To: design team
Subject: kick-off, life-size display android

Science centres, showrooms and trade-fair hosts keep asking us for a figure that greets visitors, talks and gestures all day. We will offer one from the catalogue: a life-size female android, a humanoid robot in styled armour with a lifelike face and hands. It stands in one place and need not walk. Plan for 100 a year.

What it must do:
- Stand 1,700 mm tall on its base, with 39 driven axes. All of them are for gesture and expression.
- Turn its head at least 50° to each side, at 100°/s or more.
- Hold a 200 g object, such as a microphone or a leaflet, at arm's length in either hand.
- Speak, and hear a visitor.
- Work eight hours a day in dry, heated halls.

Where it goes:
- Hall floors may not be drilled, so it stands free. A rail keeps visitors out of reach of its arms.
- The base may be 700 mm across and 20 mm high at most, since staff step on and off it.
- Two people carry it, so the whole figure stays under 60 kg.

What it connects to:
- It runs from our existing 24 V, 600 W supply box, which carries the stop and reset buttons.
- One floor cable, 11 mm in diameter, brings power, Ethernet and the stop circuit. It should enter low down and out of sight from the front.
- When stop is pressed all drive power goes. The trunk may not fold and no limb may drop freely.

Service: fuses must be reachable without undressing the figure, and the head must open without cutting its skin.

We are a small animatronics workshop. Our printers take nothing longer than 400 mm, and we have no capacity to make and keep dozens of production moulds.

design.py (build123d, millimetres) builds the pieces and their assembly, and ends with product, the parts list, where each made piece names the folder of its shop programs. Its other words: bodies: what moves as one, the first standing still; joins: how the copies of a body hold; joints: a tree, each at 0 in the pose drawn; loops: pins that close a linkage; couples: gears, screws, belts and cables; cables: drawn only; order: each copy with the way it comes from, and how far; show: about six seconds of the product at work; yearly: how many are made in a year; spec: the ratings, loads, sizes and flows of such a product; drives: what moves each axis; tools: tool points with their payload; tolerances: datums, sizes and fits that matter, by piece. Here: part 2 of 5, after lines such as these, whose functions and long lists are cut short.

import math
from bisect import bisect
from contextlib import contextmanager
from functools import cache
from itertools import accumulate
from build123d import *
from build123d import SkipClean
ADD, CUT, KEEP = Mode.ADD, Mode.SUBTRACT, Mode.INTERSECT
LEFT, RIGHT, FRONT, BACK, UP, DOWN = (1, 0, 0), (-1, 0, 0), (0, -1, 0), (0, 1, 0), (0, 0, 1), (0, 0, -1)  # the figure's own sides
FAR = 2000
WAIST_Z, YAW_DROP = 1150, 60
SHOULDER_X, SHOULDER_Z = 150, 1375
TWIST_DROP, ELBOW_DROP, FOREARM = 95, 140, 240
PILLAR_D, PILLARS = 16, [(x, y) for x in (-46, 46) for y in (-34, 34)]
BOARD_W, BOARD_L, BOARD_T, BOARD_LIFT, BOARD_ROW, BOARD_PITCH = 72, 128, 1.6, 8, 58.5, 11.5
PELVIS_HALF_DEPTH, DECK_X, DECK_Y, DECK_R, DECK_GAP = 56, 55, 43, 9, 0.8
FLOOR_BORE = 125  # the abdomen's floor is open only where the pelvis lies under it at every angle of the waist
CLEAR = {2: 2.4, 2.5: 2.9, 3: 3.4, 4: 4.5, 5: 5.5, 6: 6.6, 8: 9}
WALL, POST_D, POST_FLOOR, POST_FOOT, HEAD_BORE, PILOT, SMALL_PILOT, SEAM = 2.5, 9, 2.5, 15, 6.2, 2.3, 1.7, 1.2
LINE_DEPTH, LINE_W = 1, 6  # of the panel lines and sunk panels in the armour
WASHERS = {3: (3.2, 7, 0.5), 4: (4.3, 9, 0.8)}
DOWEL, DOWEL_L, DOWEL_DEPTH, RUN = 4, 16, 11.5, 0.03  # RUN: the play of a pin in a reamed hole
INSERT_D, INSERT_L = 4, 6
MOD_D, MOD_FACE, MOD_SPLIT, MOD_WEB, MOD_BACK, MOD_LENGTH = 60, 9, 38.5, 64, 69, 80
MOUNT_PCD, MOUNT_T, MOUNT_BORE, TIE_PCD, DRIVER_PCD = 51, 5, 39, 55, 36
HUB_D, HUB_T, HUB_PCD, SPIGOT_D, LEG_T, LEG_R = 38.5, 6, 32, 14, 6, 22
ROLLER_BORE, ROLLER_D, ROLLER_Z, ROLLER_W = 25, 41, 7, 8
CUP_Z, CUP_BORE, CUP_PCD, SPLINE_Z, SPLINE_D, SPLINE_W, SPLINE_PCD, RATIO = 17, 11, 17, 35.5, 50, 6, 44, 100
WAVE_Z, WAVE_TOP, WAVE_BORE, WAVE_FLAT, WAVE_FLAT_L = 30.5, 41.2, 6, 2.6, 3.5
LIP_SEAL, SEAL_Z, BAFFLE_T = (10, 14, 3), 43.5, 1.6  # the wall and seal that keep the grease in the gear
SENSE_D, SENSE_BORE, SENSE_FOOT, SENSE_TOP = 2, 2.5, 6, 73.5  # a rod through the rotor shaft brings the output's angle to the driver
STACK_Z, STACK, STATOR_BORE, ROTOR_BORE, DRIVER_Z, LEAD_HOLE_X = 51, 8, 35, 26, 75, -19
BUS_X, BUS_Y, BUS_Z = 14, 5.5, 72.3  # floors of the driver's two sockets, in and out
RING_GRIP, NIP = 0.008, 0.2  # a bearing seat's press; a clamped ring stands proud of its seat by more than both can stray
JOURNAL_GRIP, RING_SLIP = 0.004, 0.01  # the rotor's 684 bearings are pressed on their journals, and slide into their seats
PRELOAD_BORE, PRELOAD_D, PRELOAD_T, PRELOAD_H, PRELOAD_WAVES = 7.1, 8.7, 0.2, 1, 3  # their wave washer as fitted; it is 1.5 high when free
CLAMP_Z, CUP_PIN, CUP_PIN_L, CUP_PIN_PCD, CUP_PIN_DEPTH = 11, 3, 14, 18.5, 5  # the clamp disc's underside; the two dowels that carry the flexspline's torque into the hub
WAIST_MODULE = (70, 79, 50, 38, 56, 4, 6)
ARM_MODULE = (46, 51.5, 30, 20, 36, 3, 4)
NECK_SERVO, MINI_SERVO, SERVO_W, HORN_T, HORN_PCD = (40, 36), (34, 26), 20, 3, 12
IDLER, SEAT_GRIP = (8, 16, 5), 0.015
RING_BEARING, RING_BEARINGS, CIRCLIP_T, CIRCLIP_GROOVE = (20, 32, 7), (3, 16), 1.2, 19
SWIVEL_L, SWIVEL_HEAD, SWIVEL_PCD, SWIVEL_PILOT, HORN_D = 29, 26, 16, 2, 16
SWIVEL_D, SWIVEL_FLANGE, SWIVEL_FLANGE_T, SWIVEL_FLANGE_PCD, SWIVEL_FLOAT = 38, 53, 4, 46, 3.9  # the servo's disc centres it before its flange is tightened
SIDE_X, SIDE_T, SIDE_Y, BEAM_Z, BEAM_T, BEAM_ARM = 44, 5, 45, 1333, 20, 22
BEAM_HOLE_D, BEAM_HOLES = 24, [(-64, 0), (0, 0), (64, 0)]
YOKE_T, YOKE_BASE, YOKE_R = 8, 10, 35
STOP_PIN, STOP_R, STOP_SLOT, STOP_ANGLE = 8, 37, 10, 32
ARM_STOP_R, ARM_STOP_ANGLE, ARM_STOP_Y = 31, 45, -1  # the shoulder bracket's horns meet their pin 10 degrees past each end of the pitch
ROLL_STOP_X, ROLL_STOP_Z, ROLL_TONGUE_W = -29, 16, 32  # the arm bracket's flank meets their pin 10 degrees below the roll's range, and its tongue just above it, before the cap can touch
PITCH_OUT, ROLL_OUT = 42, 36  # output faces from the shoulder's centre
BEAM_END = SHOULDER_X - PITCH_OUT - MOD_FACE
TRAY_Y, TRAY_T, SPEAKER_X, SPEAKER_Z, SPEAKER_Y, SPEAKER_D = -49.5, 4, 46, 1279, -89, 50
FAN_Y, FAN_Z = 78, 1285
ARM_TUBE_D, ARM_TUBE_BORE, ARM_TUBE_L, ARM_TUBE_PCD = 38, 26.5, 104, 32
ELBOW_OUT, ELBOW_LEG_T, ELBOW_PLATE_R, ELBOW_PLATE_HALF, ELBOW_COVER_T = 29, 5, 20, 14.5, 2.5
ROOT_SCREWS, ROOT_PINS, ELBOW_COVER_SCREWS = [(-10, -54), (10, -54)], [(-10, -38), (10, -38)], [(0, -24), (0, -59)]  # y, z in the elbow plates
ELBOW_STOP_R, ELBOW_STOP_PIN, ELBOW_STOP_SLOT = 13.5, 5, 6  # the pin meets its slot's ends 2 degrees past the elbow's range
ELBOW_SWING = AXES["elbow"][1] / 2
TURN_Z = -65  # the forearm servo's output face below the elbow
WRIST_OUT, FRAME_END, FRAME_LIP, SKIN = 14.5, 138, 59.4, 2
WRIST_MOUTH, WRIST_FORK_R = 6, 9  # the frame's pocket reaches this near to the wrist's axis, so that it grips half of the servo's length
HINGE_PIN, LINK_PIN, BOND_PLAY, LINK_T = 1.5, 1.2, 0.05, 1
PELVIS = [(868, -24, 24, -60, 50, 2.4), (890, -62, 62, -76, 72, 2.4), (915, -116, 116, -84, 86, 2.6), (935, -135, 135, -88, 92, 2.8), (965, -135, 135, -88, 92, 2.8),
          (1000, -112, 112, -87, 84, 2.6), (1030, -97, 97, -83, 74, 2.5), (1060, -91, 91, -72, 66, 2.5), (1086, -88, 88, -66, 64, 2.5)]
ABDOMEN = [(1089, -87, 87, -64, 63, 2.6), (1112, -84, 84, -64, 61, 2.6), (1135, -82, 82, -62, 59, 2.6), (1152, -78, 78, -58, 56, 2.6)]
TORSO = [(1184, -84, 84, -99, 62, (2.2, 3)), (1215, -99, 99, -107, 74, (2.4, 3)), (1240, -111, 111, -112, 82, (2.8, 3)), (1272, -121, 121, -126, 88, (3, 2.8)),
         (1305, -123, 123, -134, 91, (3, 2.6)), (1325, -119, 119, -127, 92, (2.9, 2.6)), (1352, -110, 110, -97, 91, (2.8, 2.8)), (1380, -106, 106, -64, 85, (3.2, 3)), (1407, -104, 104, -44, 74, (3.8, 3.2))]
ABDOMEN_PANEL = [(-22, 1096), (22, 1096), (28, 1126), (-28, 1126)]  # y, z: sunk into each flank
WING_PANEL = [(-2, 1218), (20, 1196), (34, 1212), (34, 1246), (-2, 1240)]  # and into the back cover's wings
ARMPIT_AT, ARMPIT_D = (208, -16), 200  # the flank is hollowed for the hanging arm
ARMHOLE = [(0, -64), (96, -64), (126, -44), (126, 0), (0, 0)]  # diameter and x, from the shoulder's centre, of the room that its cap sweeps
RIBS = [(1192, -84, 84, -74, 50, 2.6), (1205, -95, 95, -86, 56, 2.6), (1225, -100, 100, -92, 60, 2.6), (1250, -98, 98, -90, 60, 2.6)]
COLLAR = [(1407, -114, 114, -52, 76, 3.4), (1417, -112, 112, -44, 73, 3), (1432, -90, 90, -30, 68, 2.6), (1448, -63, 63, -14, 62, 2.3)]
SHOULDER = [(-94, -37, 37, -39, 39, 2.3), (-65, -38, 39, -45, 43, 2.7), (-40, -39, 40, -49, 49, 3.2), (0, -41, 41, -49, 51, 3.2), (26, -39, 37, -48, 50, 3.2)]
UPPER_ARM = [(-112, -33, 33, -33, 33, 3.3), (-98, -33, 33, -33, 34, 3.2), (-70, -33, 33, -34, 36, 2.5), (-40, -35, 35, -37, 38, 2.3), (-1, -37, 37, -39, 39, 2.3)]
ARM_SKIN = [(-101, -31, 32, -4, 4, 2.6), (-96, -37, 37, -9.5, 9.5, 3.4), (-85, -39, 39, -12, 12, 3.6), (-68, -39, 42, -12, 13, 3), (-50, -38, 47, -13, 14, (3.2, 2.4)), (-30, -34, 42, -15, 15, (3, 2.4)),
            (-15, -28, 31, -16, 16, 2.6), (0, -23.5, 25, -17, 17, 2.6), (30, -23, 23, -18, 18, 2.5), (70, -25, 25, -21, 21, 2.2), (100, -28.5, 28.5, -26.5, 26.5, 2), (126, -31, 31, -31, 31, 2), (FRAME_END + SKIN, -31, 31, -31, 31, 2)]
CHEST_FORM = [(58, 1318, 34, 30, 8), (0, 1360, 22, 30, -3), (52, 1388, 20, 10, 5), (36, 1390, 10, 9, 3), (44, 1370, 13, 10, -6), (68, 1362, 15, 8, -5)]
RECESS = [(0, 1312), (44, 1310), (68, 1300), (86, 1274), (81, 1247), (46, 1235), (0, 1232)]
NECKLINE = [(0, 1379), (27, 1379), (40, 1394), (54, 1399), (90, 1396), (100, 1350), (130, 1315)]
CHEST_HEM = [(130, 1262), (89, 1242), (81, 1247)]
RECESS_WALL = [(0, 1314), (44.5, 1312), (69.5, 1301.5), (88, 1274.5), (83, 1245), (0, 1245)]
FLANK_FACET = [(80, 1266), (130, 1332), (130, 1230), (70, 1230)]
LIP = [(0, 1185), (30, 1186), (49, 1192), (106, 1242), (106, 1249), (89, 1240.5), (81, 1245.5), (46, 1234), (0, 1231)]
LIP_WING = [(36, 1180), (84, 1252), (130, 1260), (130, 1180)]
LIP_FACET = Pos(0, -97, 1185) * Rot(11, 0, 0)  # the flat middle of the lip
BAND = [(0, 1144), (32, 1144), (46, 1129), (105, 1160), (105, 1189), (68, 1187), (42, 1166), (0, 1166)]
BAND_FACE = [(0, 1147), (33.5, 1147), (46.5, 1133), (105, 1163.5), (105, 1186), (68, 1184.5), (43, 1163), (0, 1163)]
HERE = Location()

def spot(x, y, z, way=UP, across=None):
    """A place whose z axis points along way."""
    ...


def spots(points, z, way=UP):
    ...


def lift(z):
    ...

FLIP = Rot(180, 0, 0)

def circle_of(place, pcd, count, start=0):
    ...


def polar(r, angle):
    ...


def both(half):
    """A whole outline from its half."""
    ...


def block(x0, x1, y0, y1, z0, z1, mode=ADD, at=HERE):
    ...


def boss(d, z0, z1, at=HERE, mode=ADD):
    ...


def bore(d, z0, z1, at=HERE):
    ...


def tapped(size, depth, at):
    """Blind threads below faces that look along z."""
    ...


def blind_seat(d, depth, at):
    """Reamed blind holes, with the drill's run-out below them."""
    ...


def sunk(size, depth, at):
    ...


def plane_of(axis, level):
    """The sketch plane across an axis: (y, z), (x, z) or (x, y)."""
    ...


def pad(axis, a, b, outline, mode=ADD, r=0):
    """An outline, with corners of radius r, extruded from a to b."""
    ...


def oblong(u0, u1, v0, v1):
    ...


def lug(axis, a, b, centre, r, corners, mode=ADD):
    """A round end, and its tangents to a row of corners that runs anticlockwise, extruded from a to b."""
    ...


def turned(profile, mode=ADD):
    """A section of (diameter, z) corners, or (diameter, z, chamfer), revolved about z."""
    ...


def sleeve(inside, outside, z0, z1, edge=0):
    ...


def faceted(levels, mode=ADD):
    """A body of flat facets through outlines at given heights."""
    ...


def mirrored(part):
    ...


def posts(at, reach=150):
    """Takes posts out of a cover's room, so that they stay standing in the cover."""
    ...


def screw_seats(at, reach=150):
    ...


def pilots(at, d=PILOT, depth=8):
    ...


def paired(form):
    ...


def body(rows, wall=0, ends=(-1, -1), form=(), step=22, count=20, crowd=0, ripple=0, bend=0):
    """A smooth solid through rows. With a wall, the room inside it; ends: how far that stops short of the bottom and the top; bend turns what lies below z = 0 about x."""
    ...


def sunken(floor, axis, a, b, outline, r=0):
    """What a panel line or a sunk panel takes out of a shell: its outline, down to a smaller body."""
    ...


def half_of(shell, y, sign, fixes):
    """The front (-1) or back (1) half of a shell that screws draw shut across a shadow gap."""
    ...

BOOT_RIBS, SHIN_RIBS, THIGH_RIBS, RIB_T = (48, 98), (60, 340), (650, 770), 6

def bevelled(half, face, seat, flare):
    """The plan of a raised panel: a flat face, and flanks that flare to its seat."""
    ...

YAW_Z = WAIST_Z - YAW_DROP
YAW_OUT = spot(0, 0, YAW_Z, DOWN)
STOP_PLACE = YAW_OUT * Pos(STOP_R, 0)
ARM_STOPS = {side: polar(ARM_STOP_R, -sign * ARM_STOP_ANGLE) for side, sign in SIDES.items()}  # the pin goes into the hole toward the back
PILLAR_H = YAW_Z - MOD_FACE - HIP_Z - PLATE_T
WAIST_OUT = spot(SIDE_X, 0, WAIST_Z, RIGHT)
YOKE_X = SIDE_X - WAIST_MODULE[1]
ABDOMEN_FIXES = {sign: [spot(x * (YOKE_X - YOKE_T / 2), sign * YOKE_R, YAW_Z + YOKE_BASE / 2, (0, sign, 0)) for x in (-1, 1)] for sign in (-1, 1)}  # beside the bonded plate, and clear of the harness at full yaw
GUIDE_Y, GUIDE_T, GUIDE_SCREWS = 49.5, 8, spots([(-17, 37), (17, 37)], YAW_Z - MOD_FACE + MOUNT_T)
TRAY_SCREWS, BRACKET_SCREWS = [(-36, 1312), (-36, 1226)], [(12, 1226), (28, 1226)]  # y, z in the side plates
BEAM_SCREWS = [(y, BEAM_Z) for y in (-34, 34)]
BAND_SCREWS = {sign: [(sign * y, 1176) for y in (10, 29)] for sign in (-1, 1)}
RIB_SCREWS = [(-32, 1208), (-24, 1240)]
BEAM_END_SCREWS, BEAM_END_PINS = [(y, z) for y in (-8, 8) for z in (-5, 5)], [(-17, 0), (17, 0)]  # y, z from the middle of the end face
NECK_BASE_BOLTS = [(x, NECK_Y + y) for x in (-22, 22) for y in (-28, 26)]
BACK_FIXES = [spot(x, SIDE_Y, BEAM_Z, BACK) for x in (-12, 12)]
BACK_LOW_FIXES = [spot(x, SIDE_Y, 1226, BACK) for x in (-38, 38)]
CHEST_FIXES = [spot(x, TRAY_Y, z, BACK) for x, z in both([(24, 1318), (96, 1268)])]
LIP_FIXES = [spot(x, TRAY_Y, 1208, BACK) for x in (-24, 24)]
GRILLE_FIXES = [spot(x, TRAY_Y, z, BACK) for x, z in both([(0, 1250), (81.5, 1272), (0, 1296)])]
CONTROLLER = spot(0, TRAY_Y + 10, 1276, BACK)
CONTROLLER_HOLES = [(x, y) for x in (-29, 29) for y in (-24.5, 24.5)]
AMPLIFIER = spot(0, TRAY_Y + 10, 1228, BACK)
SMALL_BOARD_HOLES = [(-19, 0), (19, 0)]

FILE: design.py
SPEAKERS = [spot(x, SPEAKER_Y, SPEAKER_Z, FRONT) for x in (-SPEAKER_X, SPEAKER_X)]
MICROPHONE = spot(0, -100, SPEAKER_Z, FRONT)
FAN = spot(0, FAN_Y, FAN_Z, FRONT)
FAN_HOLES = [(x, y) for x in (-16, 16) for y in (-16, 16)]


def on_side_plate(points, sign):
    return [spot(sign * (SIDE_X + SIDE_T), y, z, (sign, 0, 0)) for y, z in points]


def on_beam_end(points, sign=1, grip=0):
    return [spot(sign * (BEAM_END + grip), y, BEAM_Z + z, (sign, 0, 0)) for y, z in points]


def on_shoulder_plate(points):
    return spots([(SHOULDER_Z - BEAM_Z - z, y) for y, z in points], MOD_FACE)


def module_seat(out):
    """The seat of a joint module: it centres and clamps the outer ring of the output bearing."""
    bore(MOUNT_BORE, MOD_FACE - MOUNT_T, MOD_FACE, out)
    bore(ROLLER_D, ROLLER_Z, MOD_FACE, out)
    bore(CLEAR[3], MOD_FACE - MOUNT_T, MOD_FACE, circle_of(out, MOUNT_PCD, 6, 30))


def rear_screws(out, module, grip):
    """The screws into a bought module's rear face."""
    return circle_of(out * lift(module[1] + grip), module[4], module[6], 90)


def output_screws(out, module, grip):
    return circle_of(out * FLIP * lift(grip), module[3], module[6])


def hub_screws(out, grip):
    return circle_of(out * FLIP * lift(grip), HUB_PCD, 6)


def make_waist_pillar():
    with BuildPart() as pillar:
        sleeve(0, PILLAR_D, 0, PILLAR_H, 0.5)
        tapped(5, 13, [FLIP, lift(PILLAR_H)])
    return pillar.part


def make_waist_deck():
    with BuildPart() as deck:
        pad("z", MOD_FACE - MOUNT_T, MOD_FACE, oblong(-DECK_X, DECK_X, -DECK_Y, DECK_Y), r=DECK_R)
        module_seat(HERE)
        bore(CLEAR[5], 0, MOD_FACE, spots(PILLARS, 0))
        bore(CLEAR[3], -MOUNT_T, 0, [YAW_OUT.inverse() * p for p in GUIDE_SCREWS])
        with BuildSketch():  # the stop pin's slot
            with BuildLine(mode=Mode.PRIVATE):
                arc = CenterArc((0, 0), STOP_R, -STOP_ANGLE, 2 * STOP_ANGLE)
            SlotArc(arc, STOP_SLOT)
        extrude(amount=MOD_FACE, mode=CUT)
    return deck.part


def make_harness_guide():
    """It keeps the harness on the middle of the back, where nothing that turns with the waist passes."""
    top = YAW_Z - MOD_FACE
    with BuildPart() as guide:
        pad("z", top - GUIDE_T, top, both([(22, 32), (22, 42), (12, GUIDE_Y + 8.5)]), r=3)
        pad("z", top - GUIDE_T, top, oblong(-8.5, 8.5, GUIDE_Y - 5.5, GUIDE_Y + 5.5), CUT, r=4)
        fillet(guide.edges().filter_by(Plane.XY), 1)
        pilots(GUIDE_SCREWS, depth=MOUNT_T + GUIDE_T)
    return guide.part


def make_waist_yoke():
    with BuildPart() as yoke:
        pad("z", YAW_Z, YAW_Z + YOKE_BASE, oblong(YOKE_X, STOP_R + 7, -YOKE_R, YOKE_R))
        lug("x", YOKE_X - YOKE_T, YOKE_X, (0, WAIST_Z), YOKE_R, [(-YOKE_R, YAW_Z), (YOKE_R, YAW_Z)])
        bore(SPIGOT_D, -YOKE_BASE, 0, YAW_OUT)
        bore(STOP_PIN - SEAT_GRIP, -YOKE_BASE, 0, STOP_PLACE)
        bore(CLEAR[4], -YOKE_BASE, 0, hub_screws(YAW_OUT, YOKE_BASE))
        sunk(4, YOKE_T, rear_screws(WAIST_OUT, WAIST_MODULE, YOKE_T))
        bore(IDLER[0] - SEAT_GRIP, 0, YOKE_T, spot(YOKE_X, 0, WAIST_Z, RIGHT))
        tapped(3, 7, ABDOMEN_FIXES[-1] + ABDOMEN_FIXES[1])
    return yoke.part


def side_plate():
    top, x0, x1 = BEAM_Z + BEAM_T / 2, SIDE_X, SIDE_X + SIDE_T
    lug("x", x0, x1, (0, WAIST_Z), 27, [(SIDE_Y, 1205), (SIDE_Y, top + 1), (-SIDE_Y, top + 1), (-SIDE_Y, 1205)])
    block(x0, x1, -BEAM_ARM - 4.5, BEAM_ARM + 4.5, top - BEAM_T - 0.5, top + 2, CUT)
    pad("x", x0, x1, oblong(-22, 28, 1252, 1310), CUT, r=10)
    for d, points in ((CLEAR[5], BEAM_SCREWS), (CLEAR[3], TRAY_SCREWS + BRACKET_SCREWS), (3, BAND_SCREWS[-1] + BAND_SCREWS[1] + RIB_SCREWS)):
        bore(d, -SIDE_T, 0, on_side_plate(points, 1))


def make_drive_side_plate():
    with BuildPart() as plate:
        side_plate()
        bore(CLEAR[4], -SIDE_T, 0, output_screws(WAIST_OUT, WAIST_MODULE, SIDE_T))
        bore(IDLER[0], -SIDE_T, 0, WAIST_OUT)
    return plate.part


def make_idler_side_plate():
    with BuildPart() as plate:
        side_plate()
        bore(IDLER[1] - SEAT_GRIP, -SIDE_T, 0, WAIST_OUT)
    return plate.part


def make_shoulder_beam():
    with BuildPart() as beam:
        quarter = [(SIDE_X, -SIDE_Y), (SIDE_X, -BEAM_ARM), (BEAM_END, -BEAM_ARM)]
        pad("z", BEAM_Z - BEAM_T / 2, BEAM_Z + BEAM_T / 2, both(quarter + [(x, -y) for x, y in quarter[::-1]]), r=4.3)
        bore(BEAM_HOLE_D, -BEAM_T, BEAM_T, spots(BEAM_HOLES, BEAM_Z))
        bore(4, -BEAM_T, BEAM_T, spots(NECK_BASE_BOLTS, BEAM_Z))
        for sign in (-1, 1):
            tapped(5, 13, [spot(sign * SIDE_X, y, z, (sign, 0, 0)) for y, z in BEAM_SCREWS])
            tapped(5, 13, on_beam_end(BEAM_END_SCREWS, sign))
            blind_seat(DOWEL - SEAT_GRIP, DOWEL_DEPTH, on_beam_end(BEAM_END_PINS, sign))
        tapped(3, 7, BACK_FIXES)
    return beam.part


def make_shoulder_plate():
    drop = SHOULDER_Z - BEAM_Z + BEAM_T / 2
    with BuildPart() as plate:
        lug("z", MOD_FACE - MOUNT_T, MOD_FACE, (0, 0), MOD_D / 2, [(28, -31), (drop + 1, -BEAM_ARM - 1), (drop + 1, BEAM_ARM + 1), (28, 31)])
        module_seat(HERE)
        bore(STOP_PIN - SEAT_GRIP, 0, MOD_FACE, spots(ARM_STOPS.values(), 0))
        bore(CLEAR[5], -MOUNT_T, 0, on_shoulder_plate(BEAM_END_SCREWS))
        bore(DOWEL + RUN, -MOUNT_T, 0, on_shoulder_plate(BEAM_END_PINS))
    return plate.part


def make_chest_tray():
    back = TRAY_Y + TRAY_T
    with BuildPart() as tray:
        pad("y", TRAY_Y, back, both([(40, 1172), (48, 1230), (76, 1254), (102, 1260), (102, 1276), (76, 1304), (46, 1329)]), r=5)
        for sign in (-1, 1):
            for y, z in TRAY_SCREWS:
                block(sign * 34, sign * SIDE_X, back, y + 6, z - 5, z + 5)
            pilots([p * lift(-SIDE_T) for p in on_side_plate(TRAY_SCREWS, sign)], depth=9)
        boss(SPEAKER_D + 4, SPEAKER_Y - TRAY_Y, 0, SPEAKERS)  # boxes behind the speakers
        bore(SPEAKER_D - 3, SPEAKER_Y - TRAY_Y, 0, SPEAKERS)
        boss(13, -100 - TRAY_Y, 0, MICROPHONE)
        bore(9.9, -4.5, 0, MICROPHONE)
        bore(5, -60, 0, [MICROPHONE] + [spot(x, SPEAKER_Y, 1264, FRONT) for x in (-39, 39)])
        feet = [CONTROLLER * p for p in spots(CONTROLLER_HOLES, 0)] + [AMPLIFIER * p for p in spots(SMALL_BOARD_HOLES, 0)]
        boss(5.5, -8, 0, feet)
        pilots(feet, SMALL_PILOT, 6)
        screw_seats(CHEST_FIXES + LIP_FIXES + GRILLE_FIXES, 5)
    return tray.part


def make_cover_bracket():
    with BuildPart() as bracket:
        block(-6, 6, -6, 6, -40, 0)
        pilots(HERE)
        bore(PILOT, -6, 6, [spot(0, 0, y - SIDE_Y, LEFT) for y, _ in BRACKET_SCREWS])
    return bracket.part


# ---------------------------------------------------------------- waist and chest armour

GRILLE_R, GRILLE_TILT, CELL = 140, 17, 8
GRILLE_AXIS = Pos(0, -116, 1272) * Rot(GRILLE_TILT, 0, 0) * Pos(0, GRILLE_R, 0)


def abdomen_half(sign):
    with BuildPart() as room:
        add(body(ABDOMEN, WALL))
        turned(oblong(FLOOR_BORE, 2 * FLOOR_BORE, PELVIS[-1][0], ABDOMEN[0][0] + WALL), CUT)  # the floor
        posts(ABDOMEN_FIXES[sign])
    with BuildPart() as half:
        add(body(ABDOMEN))
        add(sunken(body(ABDOMEN, LINE_DEPTH), "x", -100, 100, ABDOMEN_PANEL, r=4), mode=CUT)
        if sign < 0:
            block(-26, 26, -66, -55, 1090, 1132)  # seat of the upper plate
        for x in (-1, 1):  # raised flank panels
            faceted([(z, [(x * u, sign * v) for u, v in ((40, 50), (44, 62 - inset), (70 - inset, 47 - inset), (62, 38))]) for z, inset in ((1093, 0), (1112, 1), (1124, 4))])
        add(room.part, mode=CUT)
        block(-FAR, FAR, sign * 0.3, -sign * FAR, 0, FAR, CUT)
        pad("x", -100, 100, [(-80, 1132), (0, 1153), (80, 1146), (80, 1160), (-80, 1160)], CUT)
        screw_seats(ABDOMEN_FIXES[sign])
        if sign < 0:
            for side in (-1, 1):  # vents in the flank panels
                pad("y", -80, 0, [(side * x, z) for x, z in ((50, 1101), (64, 1103), (64, 1113), (50, 1109))], CUT, r=2)
    return half.part


def make_abdomen_front():
    return abdomen_half(-1)


def make_abdomen_back():
    return abdomen_half(1)


def make_upper_abdomen_plate():
    with BuildPart() as plate:
        faceted([(1090, bevelled(29, -79, -66, 6)), (1124, bevelled(22, -75, -66, 6)), (1134, bevelled(20, -69, -66, 6))])
        pad("y", -85, -73, both([(19, 1095), (15, 1117)]), CUT, r=2)
    return plate.part


def band_half(sign):
    fixes = [p for side in (-1, 1) for p in on_side_plate(BAND_SCREWS[sign], side)]
    deep = 89 if sign < 0 else 72
    plan = lambda inset: both([(40 - inset / 2, sign * (deep - inset)), (80 - inset, sign * (deep - 28 - inset / 2)), (96 - inset, sign * 24), (97 - inset, sign * (0.3 - inset))])
    with BuildPart() as room:
        pad("z", 1100, 1200, plan(3))
        posts(fixes)
    with BuildPart() as border:  # the rim, and a slot round the screws, lie below the face
        pad("y", -100, 0, oblong(-110, 110, 1110, 1200))
        pad("y", -100, 0, both(BAND_FACE), CUT)
        pad("x", -110, 110, oblong(-34, -5, 1172, 1180), r=3)
        pad("z", 1100, 1200, plan(LINE_DEPTH), CUT)
    with BuildPart() as band:
        pad("z", 1120, 1195, plan(0))
        add(room.part, mode=CUT)
        pad("y", -100, 100, both(BAND if sign < 0 else [(0, 1152), (60, 1152), (105, 1160), (105, 1182), (0, 1178)]), KEEP)
        if sign < 0:
            boss(POST_D, 0, POST_FOOT, fixes)  # the posts' feet stand out past the edge
            add(border.part, mode=CUT)
            bore(2.5, 50, 100, [spot(side * x, 0, z, FRONT) for side in (-1, 1) for x, z in ((68, 1181), (72, 1181), (70, 1176))])
        screw_seats(fixes)
    return band.part


def make_waist_band_front():
    return band_half(-1)


def make_waist_band_back():
    return band_half(1)


@cache
def torso_skin(wall=0):
    with BuildPart() as torso:
        add(body(TORSO, wall, form=paired(CHEST_FORM), step=11, count=40, crowd=0.3))
        bore(ARMPIT_D + 2 * wall, TORSO[0][0], SHOULDER_Z, spots(both([ARMPIT_AT]), 0))
    return torso.part


def armholes(wall=0):
    with BuildPart() as room:
        turned([(d + wall if d else 0, x - wall) for d, x in ARMHOLE])
    add([spot(sign * SHOULDER_X, 0, SHOULDER_Z, (sign, 0, 0)) * room.part for sign in (-1, 1)], mode=CUT)


@cache
def chest_wall():
    with BuildPart() as rim:  # the recess's wall runs back to the grille
        pad("y", -160, TRAY_Y, both(RECESS_WALL))
        bore(2 * GRILLE_R + 1, -90, 90, GRILLE_AXIS)
    with BuildPart() as room:
        add(torso_skin(WALL))
        add(rim.part, mode=CUT)
        block(-70, 70, -30, WALL, -10, 55, CUT, LIP_FACET)
        posts(CHEST_FIXES + LIP_FIXES, -150)
    with BuildPart() as wall:
        add(torso_skin())
        block(-70, 70, -30, 0, -10, 54, CUT, LIP_FACET)
        add(room.part, mode=CUT)
    return wall.part


def breastplate(outline, flank, fixes):
    """A panel of the chest's front, with a facet on each flank, on posts that are screwed from behind."""
    with BuildPart() as panel:
        add(chest_wall())
        pad("y", -160, 0, both(outline), KEEP)
        pad("x", -150, 150, [(-34, 1410), (-36, 1340), (-28, 1300), (-34, 1262), (-46, 1180), (10, 1180), (10, 1410)], CUT)
        for sign in (-1, 1):
            add(sunken(torso_skin(LINE_DEPTH), "y", -160, 0, [(sign * x, z) for x, z in flank]), mode=CUT)
        armholes()
        pilots(fixes)
    return panel.part


def make_chest_shell():
    return breastplate(NECKLINE + CHEST_HEM + RECESS[3::-1], FLANK_FACET, CHEST_FIXES)


def make_chest_lip():
    return breastplate(LIP, LIP_WING, LIP_FIXES)


def make_chest_grille():
    cells = [(CELL * 1.25 * (k + row % 2 / 2), 1272 + 0.75 * CELL * row) for row in range(-6, 7) for k in range(-9, 9)]
    with BuildPart() as room:
        boss(2 * GRILLE_R - 4, -90, 90, GRILLE_AXIS)
        posts(GRILLE_FIXES, -150)
    with BuildPart() as grille:
        pad("y", -150, TRAY_Y, both([(46, 1313), (70, 1302), (88, 1274), (82, 1244), (46, 1231)]))
        boss(2 * GRILLE_R, -80, 80, GRILLE_AXIS, KEEP)
        add(room.part, mode=CUT)
        with BuildSketch(plane_of("y", -60)):  # two honeycomb fields
            with Locations(*[(x, z) for x, z in cells if 9 < abs(x) < 72 and abs(x / 78) ** 2.6 + abs((z - 1272) / 35) ** 2.6 < 1]):
                Polygon(*both([(0, -3.1), (4.2, -1.6), (4.2, 1.6), (0, 3.1)]), align=None)
        extrude(amount=90, mode=CUT)
        bore(4, 0, 30, [MICROPHONE * Pos(0, 0.75 * CELL * k) for k in range(-2, 2)])  # the column of small cells over the microphone
        pilots(GRILLE_FIXES)
    return grille.part


@cache
def make_left_rib_cover():
    fixes = on_side_plate(RIB_SCREWS, 1)
    with BuildPart() as room:
        add(body(RIBS, WALL, step=10))
        posts(fixes)
    with BuildPart() as cover:
        add(body(RIBS, step=10))
        add(room.part, mode=CUT)
        pad("z", 1180, 1260, [(SIDE_X, -14), (120, -14), (120, -110), (52, -110), (52, -42), (SIDE_X, -42)], KEEP)
        pad("y", -120, -42, [(40, 1176), (91, 1239), (110, 1249), (110, 1260), (40, 1260)], CUT)
        screw_seats(fixes)
    return cover.part


def make_right_rib_cover():
    return mirrored(make_left_rib_cover())


COLLAR_Z = COLLAR[0][0]
COLLAR_SCREWS = [(72, 52), (46, 62)]


def make_back_cover():
    fixes, fan_feet = BACK_FIXES + BACK_LOW_FIXES, [FAN * p for p in spots(FAN_HOLES, 0)]
    with BuildPart() as room:
        add(torso_skin(WALL))
        posts(fixes)
        posts(fan_feet, -30)
        for sign in (-1, 1):  # shelves for the collars
            pad("z", COLLAR_Z - 9, COLLAR_Z + 2, [(sign * x, y) for x, y in ((40, 57), (72, 44), (110, 44), (110, 90), (40, 90))], CUT)
    with BuildPart() as cover:
        add(torso_skin())
        add(room.part, mode=CUT)
        pad("x", -150, 150, [(38, 1410), (46, 1345), (30, 1312), (-20, 1300), (-26, 1262), (-8, 1240), (-8, 1215), (22, 1180), (120, 1180), (120, 1410)], KEEP)
        add(sunken(torso_skin(LINE_DEPTH), "x", -150, 150, WING_PANEL, r=4), mode=CUT)
        armholes()
        screw_seats(fixes)
        pilots(fan_feet, depth=7)
        pilots(spots([(sign * x, y) for sign in (-1, 1) for x, y in COLLAR_SCREWS], COLLAR_Z), depth=10)
        block(-11, 11, -1.5, 1.5, -30, 0, CUT, [FAN * Pos(0, 6 * k) for k in range(-3, 4)])  # the fan's outlet
    return cover.part


@cache
def make_left_collar():
    fixes, rest = spots(COLLAR_SCREWS, COLLAR_Z), spot(78, 0, SHOULDER_Z + MOD_D / 2 + 0.5)  # leant on, it rests on the shoulder's drive
    with BuildPart() as room:
        add(body(COLLAR, WALL, step=10, count=28))
        posts([*fixes, rest])
        armholes(WALL)
    with BuildPart() as collar:
        add(body(COLLAR, step=10, count=28))
        add(room.part, mode=CUT)
        pad("z", 1400, 1460, [(40, -60), (46, -36), (64, -14), (66, 14), (58, 42), (36, 58), (1, 63), (1, 90), (130, 90), (130, -60)], KEEP)
        pad("z", 1412, 1460, [(62, -26), (86, -26), (82, -9)], CUT, r=2)  # the window in its face
        armholes()
        boss(POST_D - 1, 0, 3, rest)
        screw_seats(fixes)
    return collar.part


def make_right_collar():
    return mirrored(make_left_collar())


# ---------------------------------------------------------------- joint module: frameless motor and strain wave set

ROLLER_TOP = ROLLER_Z + ROLLER_W
SHAFT_BEARING = (4, 9, 4)
SHAFT_JOURNAL, SHAFT_SEAT = SHAFT_BEARING[0] + JOURNAL_GRIP, SHAFT_BEARING[1] + RING_SLIP
PRELOAD_Z = ROLLER_TOP - PRELOAD_H
CUP_SCREWS = circle_of(lift(CUP_Z + 3), CUP_PCD, 6, 30)
HUB_TOP = CLAMP_Z - NIP
CUP_PINS = circle_of(lift(HUB_TOP), CUP_PIN_PCD, 2)
SPLINE_TOP = SPLINE_Z + SPLINE_W
SPLINE_SCREWS = circle_of(lift(SPLINE_TOP + BAFFLE_T), SPLINE_PCD, 6)
TIE_SCREWS = circle_of(lift(MOD_BACK), TIE_PCD, 4, 45)
DRIVER_SCREWS = circle_of(lift(DRIVER_Z + 3), DRIVER_PCD, 2, 90)
WAVE_SCREWS = [Rot(0, 0, turn) * spot(WAVE_FLAT + 4, 0, (WAVE_Z + SPLINE_Z) / 2, LEFT) for turn in (0, 90)]

def make_gear_housing():
    seat = ROLLER_D - RING_GRIP
    with BuildPart() as housing:
        turned([(seat, MOD_FACE + NIP, 0.4), (MOD_D, MOD_FACE + NIP, 0.5), (MOD_D, MOD_SPLIT, 0.5), (SPLINE_D, MOD_SPLIT, 0.3), (SPLINE_D, SPLINE_Z), (37, SPLINE_Z), (37, ROLLER_TOP), (seat, ROLLER_TOP)])
        tapped(3, 7, circle_of(lift(MOD_FACE + NIP) * FLIP, MOUNT_PCD, 6, 30))
        tapped(3, 8, circle_of(lift(SPLINE_Z), SPLINE_PCD, 6))
        tapped(2.5, 7.5, circle_of(lift(MOD_SPLIT), TIE_PCD, 4, 45))
    return housing.part


def make_motor_housing():
    seat, floor = SHAFT_SEAT, MOD_WEB + SHAFT_BEARING[2]
    with BuildPart() as housing:
        turned([(SPLINE_D, MOD_SPLIT, 0.3), (MOD_D, MOD_SPLIT, 0.5), (MOD_D, MOD_BACK, 0.3), (7.5, MOD_BACK), (7.5, floor), (seat, floor), (seat, MOD_WEB, 0.3),
                (48, MOD_WEB), (48, STACK_Z + STACK), (SPLINE_D, STACK_Z + STACK)])
        bore(CLEAR[2.5], -40, 0, TIE_SCREWS)
        bore(2, MOD_WEB - DRIVER_Z - 3, 0, DRIVER_SCREWS)
        bore(5.5, MOD_WEB, MOD_BACK, Pos(LEAD_HOLE_X, 0))  # way for the phase leads
    return housing.part


def make_output_hub():
    seat, top = SHAFT_SEAT, ROLLER_TOP + SHAFT_BEARING[2]
    with BuildPart() as hub:
        turned([(0, -LEG_T + 0.5), (SPIGOT_D - 0.03, -LEG_T + 0.5, 0.5), (SPIGOT_D - 0.03, 0), (HUB_D, 0, 0.3), (HUB_D, HUB_T, 0.3), (27.6, HUB_T), (27.6, ROLLER_Z),
                (ROLLER_BORE + RING_GRIP, ROLLER_Z), (ROLLER_BORE + RING_GRIP, HUB_TOP, 0.4), (CUP_BORE - 0.03, HUB_TOP), (CUP_BORE - 0.03, top, 0.3),
                (seat, top, 0.3), (seat, PRELOAD_Z), (0, PRELOAD_Z)])
        bore(4, 0, HUB_T, circle_of(HERE, HUB_PCD, 6))
        tapped(3, 7, circle_of(lift(HUB_TOP), CUP_PCD, 6, 30))
        blind_seat(CUP_PIN - SEAT_GRIP, CUP_PIN_DEPTH, CUP_PINS)
        tapped(3, 7, lift(-LEG_T + 0.5) * FLIP)
        blind_seat(SENSE_D + RUN, PRELOAD_Z - SENSE_FOOT, lift(PRELOAD_Z))
    return hub.part


def make_clamp_disc():
    """It bears on the inner ring alone, and reaches into it, so that it is too thick to dish under the flexspline."""
    hole, plug = CUP_BORE + 0.2, ROLLER_BORE - 0.1
    with BuildPart() as disc:
        turned([(hole, CLAMP_Z, 0.3), (plug, CLAMP_Z, 0.4), (plug, ROLLER_TOP), (29, ROLLER_TOP), (29, CUP_Z - 0.7), (23, CUP_Z), (hole, CUP_Z)])
        bore(CLEAR[3], -10, 0, CUP_SCREWS)
        bore(CUP_PIN + RUN, 0, CUP_PIN_L, CUP_PINS)
    return disc.part


def rotor_blank():
    journal, neck, top, tail = SHAFT_JOURNAL, ROLLER_TOP + SHAFT_BEARING[2], STACK_Z + STACK, MOD_BACK + 2
    with BuildPart() as blank:
        turned([(SENSE_BORE, ROLLER_TOP), (journal, ROLLER_TOP, 0.3), (journal, neck), (WAVE_BORE - 0.02, neck, 0.3), (WAVE_BORE - 0.02, WAVE_TOP), (LIP_SEAL[0], WAVE_TOP, 0.8),
                (LIP_SEAL[0], STACK_Z - 1.5), (28, STACK_Z - 1.5), (28, STACK_Z), (ROTOR_BORE - 0.04, STACK_Z), (ROTOR_BORE - 0.04, top, 0.5), (5.6, top), (5.6, MOD_WEB),
                (journal, MOD_WEB), (journal, tail, 0.3), (SENSE_BORE, tail)])
    return blank.part


def make_rotor_shaft():
    with BuildPart() as shaft:
        add(rotor_blank())
        block(-3, 3, -WAVE_FLAT_L / 2, WAVE_FLAT_L / 2, -4, 0, CUT, WAVE_SCREWS)  # the flats take the set screws' torque, and their ends the thrust
    return shaft.part


def make_grease_wall():
    face, top = SPLINE_TOP + BAFFLE_T, SEAL_Z + LIP_SEAL[2] + 0.3
    with BuildPart() as wall:
        turned([(36.5, SPLINE_TOP), (SPLINE_D - 0.2, SPLINE_TOP), (SPLINE_D - 0.2, face), (19, face), (19, top, 0.3), (LIP_SEAL[1], top, 0.3), (LIP_SEAL[1], SEAL_Z),
                (LIP_SEAL[0] + 1, SEAL_Z), (LIP_SEAL[0] + 1, face - 1), (36.5, face - 1)])
        bore(CLEAR[3], -BAFFLE_T, 0, SPLINE_SCREWS)
    return wall.part


def make_lip_seal():
    shaft, seat, width = LIP_SEAL
    with BuildPart() as seal:
        turned([(shaft, 0), (shaft + 1.2, 0), (shaft + 2, width - 1), (seat - 1.4, width - 1), (seat - 1.4, 0), (seat, 0, 0.2), (seat, width), (shaft + 0.8, width), (shaft, 0.8)])
    return seal.part


def make_wave_washer():
    rise = (PRELOAD_H - PRELOAD_T) / 2
    rims = [Edge.make_spline([(*polar(d / 2, turn), rise + rise * math.cos(math.radians(PRELOAD_WAVES * turn))) for turn in range(0, 360, 10)], periodic=True) for d in (PRELOAD_BORE, PRELOAD_D)]
    with BuildPart() as ring:
        extrude(Face.make_surface_from_curves(*rims), PRELOAD_T, dir=UP)
    return ring.part


def make_sensor_rod():
    with BuildPart() as rod:
        boss(SENSE_D, SENSE_FOOT, SENSE_TOP)
    return rod.part


def make_driver_cap():
    with BuildPart() as cap:
        turned([(45, MOD_BACK), (48, MOD_BACK), (48, MOD_LENGTH, 1.2), (0, MOD_LENGTH), (0, MOD_LENGTH - 1.5), (45, MOD_LENGTH - 1.5)])
        boss(7, BOARD_T - 3, 2, DRIVER_SCREWS)
        bore(CLEAR[2], -4, 0, DRIVER_SCREWS)
        bore(4.4, 0, 4, DRIVER_SCREWS)
        block(BUS_X, 25, -2 * BUS_Y - 1, 2 * BUS_Y + 1, MOD_BACK, DRIVER_Z + 1, CUT)  # mouth for the bus plugs
    return cap.part


def keyed_socket(width, height, depth, at):
    """The hollow of a socket whose floor is at each place, with the groove for its plug's latch."""
    block(-width / 2, width / 2, -height / 2, height / 2, 0, depth, CUT, at)
    block(-1, 1, 0, height / 2 + 0.5, 0, depth, CUT, at)


def make_joint_driver():
    with BuildPart() as driver:
        boss(43, DRIVER_Z, DRIVER_Z + BOARD_T)
        block(-2.5, 2.5, -2.5, 2.5, DRIVER_Z - 0.6, DRIVER_Z)  # the output's angle sensor
        block(-10, -6.8, -2.5, 2.5, MOD_BACK + 0.6, DRIVER_Z)  # the motor's, beside its ring
        block(-5, 5, -5, 5, DRIVER_Z, DRIVER_Z + 2.8)
        block(-14, -9, -2.5, 2.5, DRIVER_Z, DRIVER_Z + 2.8, at=[Pos(0, y) for y in (-7, 0, 7)])  # bridge
        block(BUS_X - 3, BUS_X + 4, -2 * BUS_Y, 2 * BUS_Y, BUS_Z - 2.8, DRIVER_Z)
        keyed_socket(9, 4.4, 5, [spot(BUS_X, y, BUS_Z, LEFT) for y in (-BUS_Y, BUS_Y)])
        boss(4.5, MOD_BACK - DRIVER_Z - 3, -3, DRIVER_SCREWS)
        bore(2.2, -10, 0, DRIVER_SCREWS)
    return driver.part


def make_circular_spline():
    with BuildPart() as spline:
        sleeve(35.6, SPLINE_D - 0.02, SPLINE_Z, SPLINE_TOP, 0.5)
        bore(3.5, -SPLINE_W - BAFFLE_T, 0, SPLINE_SCREWS)
    return spline.part


def make_flexspline():
    top = SPLINE_Z + SPLINE_W
    with BuildPart() as cup:
        turned([(CUP_BORE, CUP_Z), (23, CUP_Z), (23, CUP_Z + 0.3), (34.9, CUP_Z + 0.3, 1.5), (34.9, SPLINE_Z - 0.4), (35.3, SPLINE_Z), (35.3, top), (34, top), (34, CUP_Z + 0.7, 1.3),
                (23, CUP_Z + 0.7), (23, CUP_Z + 3), (CUP_BORE, CUP_Z + 3)])
        bore(3.5, -4, 0, CUP_SCREWS)
        bore(CUP_PIN + 0.01, 0, CUP_PIN_L, CUP_PINS)
    return cup.part


def make_wave_generator():
    with BuildPart() as plug:  # its hub points into the cup
        turned([(WAVE_BORE, WAVE_Z), (14.6, WAVE_Z), (14.6, SPLINE_Z), (33.8, SPLINE_Z), (33.8, WAVE_TOP), (31, WAVE_TOP), (31, WAVE_TOP - 2), (27, WAVE_TOP - 2), (27, WAVE_TOP), (WAVE_BORE, WAVE_TOP, 0.4)])
        bore(3, -5, 1, WAVE_SCREWS)
    return plug.part


def make_motor_stator():
    top = STACK_Z + STACK
    with BuildPart() as stator:
        sleeve(STATOR_BORE, SPLINE_D - 0.05, STACK_Z, top, 0.3)
        block(-1.2, 1.2, -0.6, 0.6, STACK_Z, top, CUT, circle_of(HERE, STATOR_BORE, 18))
        sleeve(37.6, 46.8, STACK_Z - 4, top + 4, 1)  # end windings
    return stator.part


def make_motor_rotor():
    with BuildPart() as rotor:
        turned([(ROTOR_BORE, STACK_Z, 0.4), (STATOR_BORE - 1.2, STACK_Z), (STATOR_BORE - 1.2, STACK_Z + STACK), (ROTOR_BORE, STACK_Z + STACK)])
    return rotor.part


def ring_magnet(shaft, outside, thickness):
    with BuildPart() as magnet:
        sleeve(shaft + BOND_PLAY, outside, 0, thickness)
    return magnet.part


# ---------------------------------------------------------------- arm links, drawn for the hanging left arm

PITCH_FACE = spot(-PITCH_OUT, 0, 0, RIGHT, DOWN)
PITCH_CASE = PITCH_FACE * Rot(0, 0, -60)
ROLL_FACE = spot(0, -ROLL_OUT, 0, BACK, RIGHT)
ROLL_STOPS = [spot(ROLL_STOP_X, MOD_FACE - ROLL_OUT, sign * ROLL_STOP_Z, FRONT) for sign in (-1, 1)]  # the pin goes into the lower hole
TWIST_FACE = lift(-TWIST_DROP)
TWIST_SEAT = ARM_MODULE[1] - TWIST_DROP
ELBOW_FACE = spot(ELBOW_OUT, 0, 0, RIGHT)
ELBOW_SEAT = ELBOW_OUT - ARM_MODULE[1]
ELBOW_TOP = ELBOW_DROP - ARM_TUBE_L
TUBE_SCREWS = circle_of(spot(0, 0, ELBOW_TOP - LEG_T, DOWN), ARM_TUBE_PCD, 4, 45)
ELBOW_STOPS = [spot(ELBOW_SEAT, *polar(ELBOW_STOP_R, 90 + sign * ELBOW_SWING), RIGHT) for sign in (-1, 1)]  # the pin goes into the hole toward the back
TURN_FACE = spot(0, 0, TURN_Z, DOWN, BACK)
CUFF_FIXES = {-1: [spot(x, -26, -63, FRONT) for x in (-7, 7)], 1: [spot(x, 24, -49, BACK) for x in (-16, 16)]}
FRAME_TOP = FOREARM + TURN_Z
WRIST_FACE = spot(WRIST_OUT, 0, 0, LEFT, UP)
WRIST_IDLER = WRIST_FACE * lift(-HORN_T - MINI_SERVO[1]) * FLIP
HAND_BOARD = spot(0, 11, 98, FRONT, UP)


def on_root(points, sign, grip=0):
    return [spot(sign * (ELBOW_OUT + grip), y, z, (sign, 0, 0)) for y, z in points]


def servo_screws(face, size, sign, grip=0, count=4):
    """The threads in one flank of a bus servo, whose output face is at face; the far pair first."""
    return [face * spot(x, sign * (SERVO_W / 2 + grip), -HORN_T - z, (0, sign, 0)) for x in (size[0] - 15, -4) for z in (5, 21)][:count]


def servo_seats(face, size, sign, grip=4, count=4):
    bore(CLEAR[2], -1, grip, servo_screws(face, size, sign, 0, count))
    bore(4.4, grip, 40, servo_screws(face, size, sign, 0, count))


def horn_screws(face, grip):
    return circle_of(face * lift(grip), HORN_PCD, 4, 45)


def flange_screws(face, grip=0):
    """Where a swivel's housing is screwed down."""
    return circle_of(face * lift(RING_BEARINGS[0] + grip), SWIVEL_FLANGE_PCD, 4, 45)


def spindle_screws(face, grip=0):
    """Where a link is screwed to a swivel's spindle, between the ways to the disc's screws."""
    return circle_of(face * lift(SWIVEL_L + grip), SWIVEL_PCD, 4)


def make_swivel_housing():
    (low, high), seat, width = RING_BEARINGS, RING_BEARING[1] - RING_GRIP, RING_BEARING[2]
    with BuildPart() as housing:
        turned([(seat, low, 0.4), (SWIVEL_FLANGE, low, 0.3), (SWIVEL_FLANGE, low + SWIVEL_FLANGE_T), (SWIVEL_D, low + SWIVEL_FLANGE_T), (SWIVEL_D, high + width, 1),
                (seat, high + width, 0.4), (seat, high), (30, high), (30, low + width), (seat, low + width)])
        bore(SWIVEL_FLOAT, 0, SWIVEL_FLANGE_T, flange_screws(HERE))
    return housing.part


def spindle_blank():
    journal, shoulder = RING_BEARING[0] + RING_GRIP, RING_BEARINGS[1] + RING_BEARING[2]
    with BuildPart() as blank:
        turned([(0, 0), (HORN_D + RUN, 0), (HORN_D + RUN, -SWIVEL_PILOT, 0.4), (journal, -SWIVEL_PILOT, 0.5), (journal, shoulder), (22.5, shoulder), (22.5, shoulder + 0.5),
                (SWIVEL_HEAD, shoulder + 0.5), (SWIVEL_HEAD, SWIVEL_L, 0.5), (0, SWIVEL_L)])
    return blank.part


def make_swivel_spindle():
    with BuildPart() as spindle:
        add(spindle_blank())
        turned(oblong(CIRCLIP_GROOVE, SWIVEL_HEAD, RING_BEARINGS[0] - CIRCLIP_T - 0.1, RING_BEARINGS[0]), CUT)
        bore(CLEAR[2], -4, 0, horn_screws(HERE, 4))
        bore(4.4, 0, SWIVEL_L, horn_screws(HERE, 4))
        tapped(3, 5.5, spindle_screws(HERE))
    return spindle.part


def make_shoulder_bracket():
    y0, x1 = MOD_FACE - MOUNT_T - ROLL_OUT, LEG_T - PITCH_OUT
    with BuildPart() as bracket:
        with BuildSketch(plane_of("x", -PITCH_OUT)) as leg:  # with the two horns of the pitch stop
            Circle(LEG_R)
            Polygon(*[(y, z) for z, y in both([(ARM_STOP_R + 2, ARM_STOP_Y), (ARM_STOP_R + 2, ARM_STOP_Y - 8), (LEG_R, y0 + 12), (LEG_R, y0)])], align=None)
            fillet([v for v in leg.vertices() if v.X < 0 and math.hypot(v.X, v.Y) < ARM_STOP_R], 3.3)
        extrude(amount=LEG_T)
        lug("y", y0, y0 + MOUNT_T, (0, 0), MOD_D / 2, [(x1, LEG_R), (-PITCH_OUT, LEG_R), (-PITCH_OUT, -LEG_R), (x1, -LEG_R)])
        module_seat(ROLL_FACE)
        bore(STOP_PIN - SEAT_GRIP, 0, MOUNT_T, ROLL_STOPS)
        bore(SPIGOT_D, -LEG_T, 0, PITCH_FACE)
        bore(CLEAR[4], -LEG_T, 0, hub_screws(PITCH_FACE, LEG_T))
    return bracket.part


def make_arm_bracket():
    y0, tongue = -ROLL_OUT - LEG_T, ROLL_TONGUE_W / 2
    with BuildPart() as bracket:
        lug("y", y0, -ROLL_OUT, (0, 0), LEG_R, [(-LEG_R, TWIST_SEAT), (LEG_R, TWIST_SEAT)])
        pad("y", y0, -ROLL_OUT, oblong(-tongue, tongue, 0, 3 - ROLL_STOP_X), r=2)
        fillet([e for e in bracket.edges().filter_by(Axis.Y) if abs(abs(e.center().X) - tongue) < 0.01 and 0 < e.center().Z < LEG_R], 6.3)
        lug("z", TWIST_SEAT, TWIST_SEAT + LEG_T, (0, 0), LEG_R, [(-LEG_R, y0), (LEG_R, y0)])
        bore(SPIGOT_D, -LEG_T, 0, ROLL_FACE)
        sunk(4, LEG_T, hub_screws(ROLL_FACE, LEG_T))
        bore(CLEAR[3], -LEG_T, 0, rear_screws(TWIST_FACE, ARM_MODULE, LEG_T))
    return bracket.part


def make_arm_tube():
    with BuildPart() as tube:
        turned([(IDLER[0], 0), (ARM_TUBE_D, 0, 0.5), (ARM_TUBE_D, -ARM_TUBE_L, 0.5), (ARM_TUBE_BORE, -ARM_TUBE_L), (ARM_TUBE_BORE, -LEG_T), (IDLER[0], -LEG_T)])
        bore(CLEAR[3], -LEG_T, 0, output_screws(HERE, ARM_MODULE, LEG_T))
        tapped(3, 7, circle_of(spot(0, 0, -ARM_TUBE_L, DOWN), ARM_TUBE_PCD, 4, 45))
    return tube.part


def make_elbow_bracket():
    x0, r = ELBOW_SEAT - ELBOW_LEG_T, ARM_TUBE_D / 2
    with BuildPart() as bracket:
        lug("x", x0, ELBOW_SEAT, (0, 0), ARM_MODULE[0] / 2, [(r, ELBOW_TOP - LEG_T), (r, ELBOW_TOP), (-r, ELBOW_TOP), (-r, ELBOW_TOP - LEG_T)])
        lug("z", ELBOW_TOP - LEG_T, ELBOW_TOP, (0, 0), r, [(x0, r), (x0, -r)])
        bore(CLEAR[3], -LEG_T, 0, TUBE_SCREWS)
        sunk(3, ELBOW_LEG_T, rear_screws(ELBOW_FACE, ARM_MODULE, ELBOW_LEG_T))
        bore(IDLER[0] - SEAT_GRIP, 0, ELBOW_LEG_T, spot(ELBOW_SEAT, 0, 0, RIGHT))
        bore(ELBOW_STOP_PIN - SEAT_GRIP, 0, ELBOW_LEG_T, ELBOW_STOPS)
    return bracket.part


def elbow_outline(x0, x1):
    half = ELBOW_PLATE_HALF
    lug("x", *sorted((x0, x1)), (0, 0), ELBOW_PLATE_R, [(-half, -22), (-half, TURN_Z), (half, TURN_Z), (half, -22)])


def elbow_plate(sign):
    elbow_outline(sign * ELBOW_OUT, sign * (ELBOW_OUT + SIDE_T))
    sunk(3, SIDE_T, on_root(ROOT_SCREWS, sign, SIDE_T))
    bore(DOWEL - SEAT_GRIP, 0, SIDE_T, on_root(ROOT_PINS, sign))
    bore(2, 0, SIDE_T, on_root(ELBOW_COVER_SCREWS, sign))


def make_elbow_drive_plate():
    with BuildPart() as plate:
        elbow_plate(1)
        sunk(3, SIDE_T, output_screws(ELBOW_FACE, ARM_MODULE, SIDE_T))
        bore(IDLER[0], -SIDE_T, 0, ELBOW_FACE)
    return plate.part


def make_elbow_idler_plate():
    with BuildPart() as plate:
        elbow_plate(-1)
        bore(IDLER[1] - SEAT_GRIP, 0, SIDE_T, spot(-ELBOW_OUT, 0, 0, RIGHT))
        with BuildSketch(plane_of("x", -ELBOW_OUT)):  # the stop pin's slot
            with BuildLine(mode=Mode.PRIVATE):
                arc = CenterArc((0, 0), ELBOW_STOP_R, 90 - ELBOW_SWING, 2 * ELBOW_SWING)
            SlotArc(arc, ELBOW_STOP_SLOT)
        extrude(amount=-SIDE_T, mode=CUT)
    return plate.part


def make_elbow_cover():
    seat = spot(ELBOW_OUT + SIDE_T, 0, 0, LEFT)
    with BuildPart() as cover:
        elbow_outline(ELBOW_OUT + SIDE_T, ELBOW_OUT + SIDE_T + ELBOW_COVER_T)
        chamfer(cover.faces().sort_by(Axis.X)[-1].edges(), 0.8)
        boss(2 * ELBOW_PLATE_R - 6, 0, ELBOW_COVER_T + 1, seat)
        bore(2 * ELBOW_PLATE_R - 6, 0, 1.5, seat)  # room for the pins' ends
        bore(CLEAR[2], -1, 0, on_root(ELBOW_COVER_SCREWS, 1, SIDE_T + 1))
        bore(4.4, 0, 3, on_root(ELBOW_COVER_SCREWS, 1, SIDE_T + 1))
    return cover.part


def make_forearm_root():
    half, seat = SERVO_W / 2, TURN_Z - RING_BEARINGS[0]
    with BuildPart() as root:
        pad("z", seat, -33, both([(ELBOW_OUT, -ELBOW_PLATE_HALF), (ELBOW_OUT, ELBOW_PLATE_HALF), (20, 24)]))
        pad("z", seat, seat + 10, both([(11, -26), (20, -21), (26, -ELBOW_PLATE_HALF)]))
        block(-half, half + 0.2, -half - 0.5, 30, seat, TURN_Z + HORN_T + MINI_SERVO[1] + 0.3, CUT)
        bore(RING_BEARING[1] - 3, seat, TURN_Z + HORN_T)  # room for the spindle and its circlip
        servo_seats(TURN_FACE, MINI_SERVO, -1)
        bore(INSERT_D, -INSERT_L - 2, 0, flange_screws(TURN_FACE))
        for sign in (-1, 1):
            bore(INSERT_D, -INSERT_L - 1, 0, on_root(ROOT_SCREWS, sign))
            blind_seat(DOWEL - SEAT_GRIP, DOWEL_DEPTH, on_root(ROOT_PINS, sign))
            bore(3, -1.5, 0, on_root(ELBOW_COVER_SCREWS[1:], sign))  # room for the tip of the elbow cover's screw
        pilots(CUFF_FIXES[-1] + CUFF_FIXES[1])
    return root.part


FRAME_FACE = spot(0, 0, FRAME_TOP, DOWN, BACK) * Rot(0, 0, 45)
FRAME_GRIP, CABLE_SLOT_R, CABLE_SLOT_W = 7, 22, 9
END_PLATE_T, GUSSET_X, GUSSET_T = 14, 12.5, 4  # the slot leaves the hub one spoke, which is therefore deep, and ribbed to the shell on both sides of the board


@cache
def make_left_forearm_frame():
    rows, half, feet = ARM_SKIN[7:], SERVO_W / 2, [HAND_BOARD * p for p in spots(SMALL_BOARD_HOLES, 0)]
    seat, top, under = FRAME_TOP - SWIVEL_L, FRAME_END, FRAME_END - END_PLATE_T
    with BuildPart() as room:
        add(body(rows, SKIN + 2.6))
        block(-40, 40, -40, 40, 29, under, KEEP)
        for sign in (-1, 1):
            pad("x", sign * GUSSET_X, sign * (GUSSET_X + GUSSET_T), [(2, under), (30, under), (30, 70), (16, 70)], CUT)
        bore(6, -30, 0, feet)
    with BuildPart() as frame:
        add(body(rows, SKIN + 0.6))
        block(-40, 40, -40, 40, WRIST_MOUTH, top - 2, KEEP)
        turned([(0, top - 10), (FRAME_LIP, top - 10, 1.5), (FRAME_LIP, top, 0.5), (33, top), (33, seat + SWIVEL_PILOT), (SWIVEL_HEAD + 0.2, seat + SWIVEL_PILOT, 0.5), (SWIVEL_HEAD + 0.2, seat), (0, seat)])
        add(room.part, mode=CUT)
        block(-14.7, WRIST_OUT - HORN_T + 0.2, -half - 0.2, half, 0, MINI_SERVO[0] - half + 0.2, CUT)
        bore(2 * (WRIST_FORK_R + 1), -30, 30, spot(0, 0, 0, LEFT))  # room for the palm's fork
        bore(20.6, 20, 35)
        block(-14.7, 0, -8, 0, 20, 35, CUT)  # way to the wrist servo's socket
        block(-14, 14, -40, 0, 68, under - 1, CUT)  # window for the servo board
        servo_seats(WRIST_FACE, MINI_SERVO, -1, 2, count=2)
        bore(WASHERS[3][1] + 1, 0, 20, spindle_screws(FRAME_FACE, FRAME_GRIP))
        bore(CLEAR[3], 0, FRAME_GRIP, spindle_screws(FRAME_FACE))
        with BuildSketch(plane_of("z", top)):  # the hand's cables stand still in this slot, which is longer than the twist
            with BuildLine(mode=Mode.PRIVATE):
                arc = CenterArc((0, 0), CABLE_SLOT_R, 175, 190)
            SlotArc(arc, CABLE_SLOT_W)
        extrude(amount=-END_PLATE_T, mode=CUT)
        block(-5, 5, -20, -8, 0, 36, CUT)  # way for the finger leads
        pilots(feet, SMALL_PILOT, 6)
    return frame.part


def make_right_forearm_frame():
    return mirrored(make_left_forearm_frame())


# ---------------------------------------------------------------- arm armour

SHOULDER_RIB, ARM_RIBS, CUFF_SEAM, ARM_STRIP = -82, (-14, -56), -89, 12  # ARM_STRIP: half the width of the sunk strip down the arm's sides
SHOULDER_FIXES = [spot(x, 0, SHOULDER_RIB, FRONT) for x in (-29, 29)]
LOBE_FIX = spot(0, -ROLL_OUT - LEG_T, 0, FRONT)
UPPER_ARM_FIXES = [spot(x, 0, ARM_RIBS[0], FRONT) for x in (-27, 27)]
CAP_FIXES = [spot(42, y, z, LEFT) for z in (-48, -24) for y in (-9, 9)]
CAP_ROWS = [(-64, 47, 14, 39, 27), (-40, 52, 21, 37, 41), (-2, 58, 25, 31, 51), (42, 33, 25, 10, 49), (53, 27.5, 22, 5, 43), (63, 26, 19, 4, 36)]  # z, then x and y of the flat's edge and of the rim


@cache
def shoulder_shell():
    with BuildPart() as room:
        add(body(SHOULDER, WALL, step=15, count=28))
        block(-50, 50, -50, 27, SHOULDER_RIB - RIB_T / 2, SHOULDER_RIB + RIB_T / 2, CUT)
        bore(POST_D, -12, 60, SHOULDER_FIXES)
        bore(18, 0, 20, LOBE_FIX)
        bore(POST_D, -11, 0, CAP_FIXES)
    with BuildPart() as shell:
        add(body(SHOULDER, step=15, count=28))
        add(sunken(body(SHOULDER, LINE_DEPTH, step=15, count=28), "x", 0, 50, oblong(-ARM_STRIP, ARM_STRIP, -100, -62), r=4), mode=CUT)
        boss(POST_D - 1, -8, 0, CAP_FIXES)
        add(room.part, mode=CUT)
        lug("y", -60, 60, (0, 0), 24, [(-22, -36), (-45, -56), (-45, -100), (50, -100), (50, -14)], KEEP)
        bore(ARM_MODULE[0], -TWIST_DROP, -60)
        screw_seats(LOBE_FIX)
        pilots(CAP_FIXES)
        bore(3, 0, 20, [spot(30, y, z, LEFT) for y, z in ((-9, -90), (-17, -71))])  # small holes in the outer face
    return shell.part


@cache
def make_left_shoulder_front():
    return half_of(shoulder_shell(), 0, -1, SHOULDER_FIXES)


@cache
def make_left_shoulder_back():
    return half_of(shoulder_shell(), 0, 1, SHOULDER_FIXES)


def make_right_shoulder_front():
    return mirrored(make_left_shoulder_front())


def make_right_shoulder_back():
    return mirrored(make_left_shoulder_back())


def make_shoulder_cap():
    with BuildPart() as cap:
        boss(POST_D, 0, 20, CAP_FIXES)
        pad("y", -20, 20, [(0, CAP_ROWS[0][0]), *((x - 1, z) for z, x, *_ in CAP_ROWS[:3]), (0, 0)], KEEP)
        faceted([(z, [(rim, -wide), (x, -flat), (x, flat), (rim, wide), (rim - 2, wide - 2.2), (x - 3.2, flat - 1), (x - 3.2, 1 - flat), (rim - 2, 2.2 - wide)]) for z, x, flat, rim, wide in CAP_ROWS])
        pad("x", 30, 60, both([(12, -66), (9, -58)]), CUT, r=1.5)  # the notch in its lower edge
        screw_seats(CAP_FIXES)
    return cap.part


@cache
def upper_arm_shell():
    with BuildPart() as room:
        add(body(UPPER_ARM, WALL))
        for z in ARM_RIBS:
            block(-50, 50, -50, 23, z - RIB_T / 2, z + RIB_T / 2, CUT)
        bore(POST_D, -12, 60, UPPER_ARM_FIXES)
    with BuildPart() as shell:
        add(body(UPPER_ARM))
        add(sunken(body(UPPER_ARM, LINE_DEPTH), "x", -50, 50, oblong(-ARM_STRIP, ARM_STRIP, -106, 10), r=4), mode=CUT)
        add(room.part, mode=CUT)
        bore(ARM_TUBE_D, -ARM_TUBE_L, 0)
        lug("y", -60, -5, (0, -88), 21.5, [(-30, -120), (30, -120)], CUT)  # the arch that the forearm folds into
        pad("x", -50, 50, [(-32, -85), (-15, -113), (-32, -113)], CUT)  # its feet stand clear of the cuff up to the elbow's stop
        bore(3, 0, 20, [spot(25, 8, z, LEFT) for z in (-26, -100)])  # small holes in the outer face
    return shell.part


def make_upper_arm_front():
    return half_of(upper_arm_shell(), 0, -1, UPPER_ARM_FIXES)


def make_upper_arm_back():
    return half_of(upper_arm_shell(), 0, 1, UPPER_ARM_FIXES)
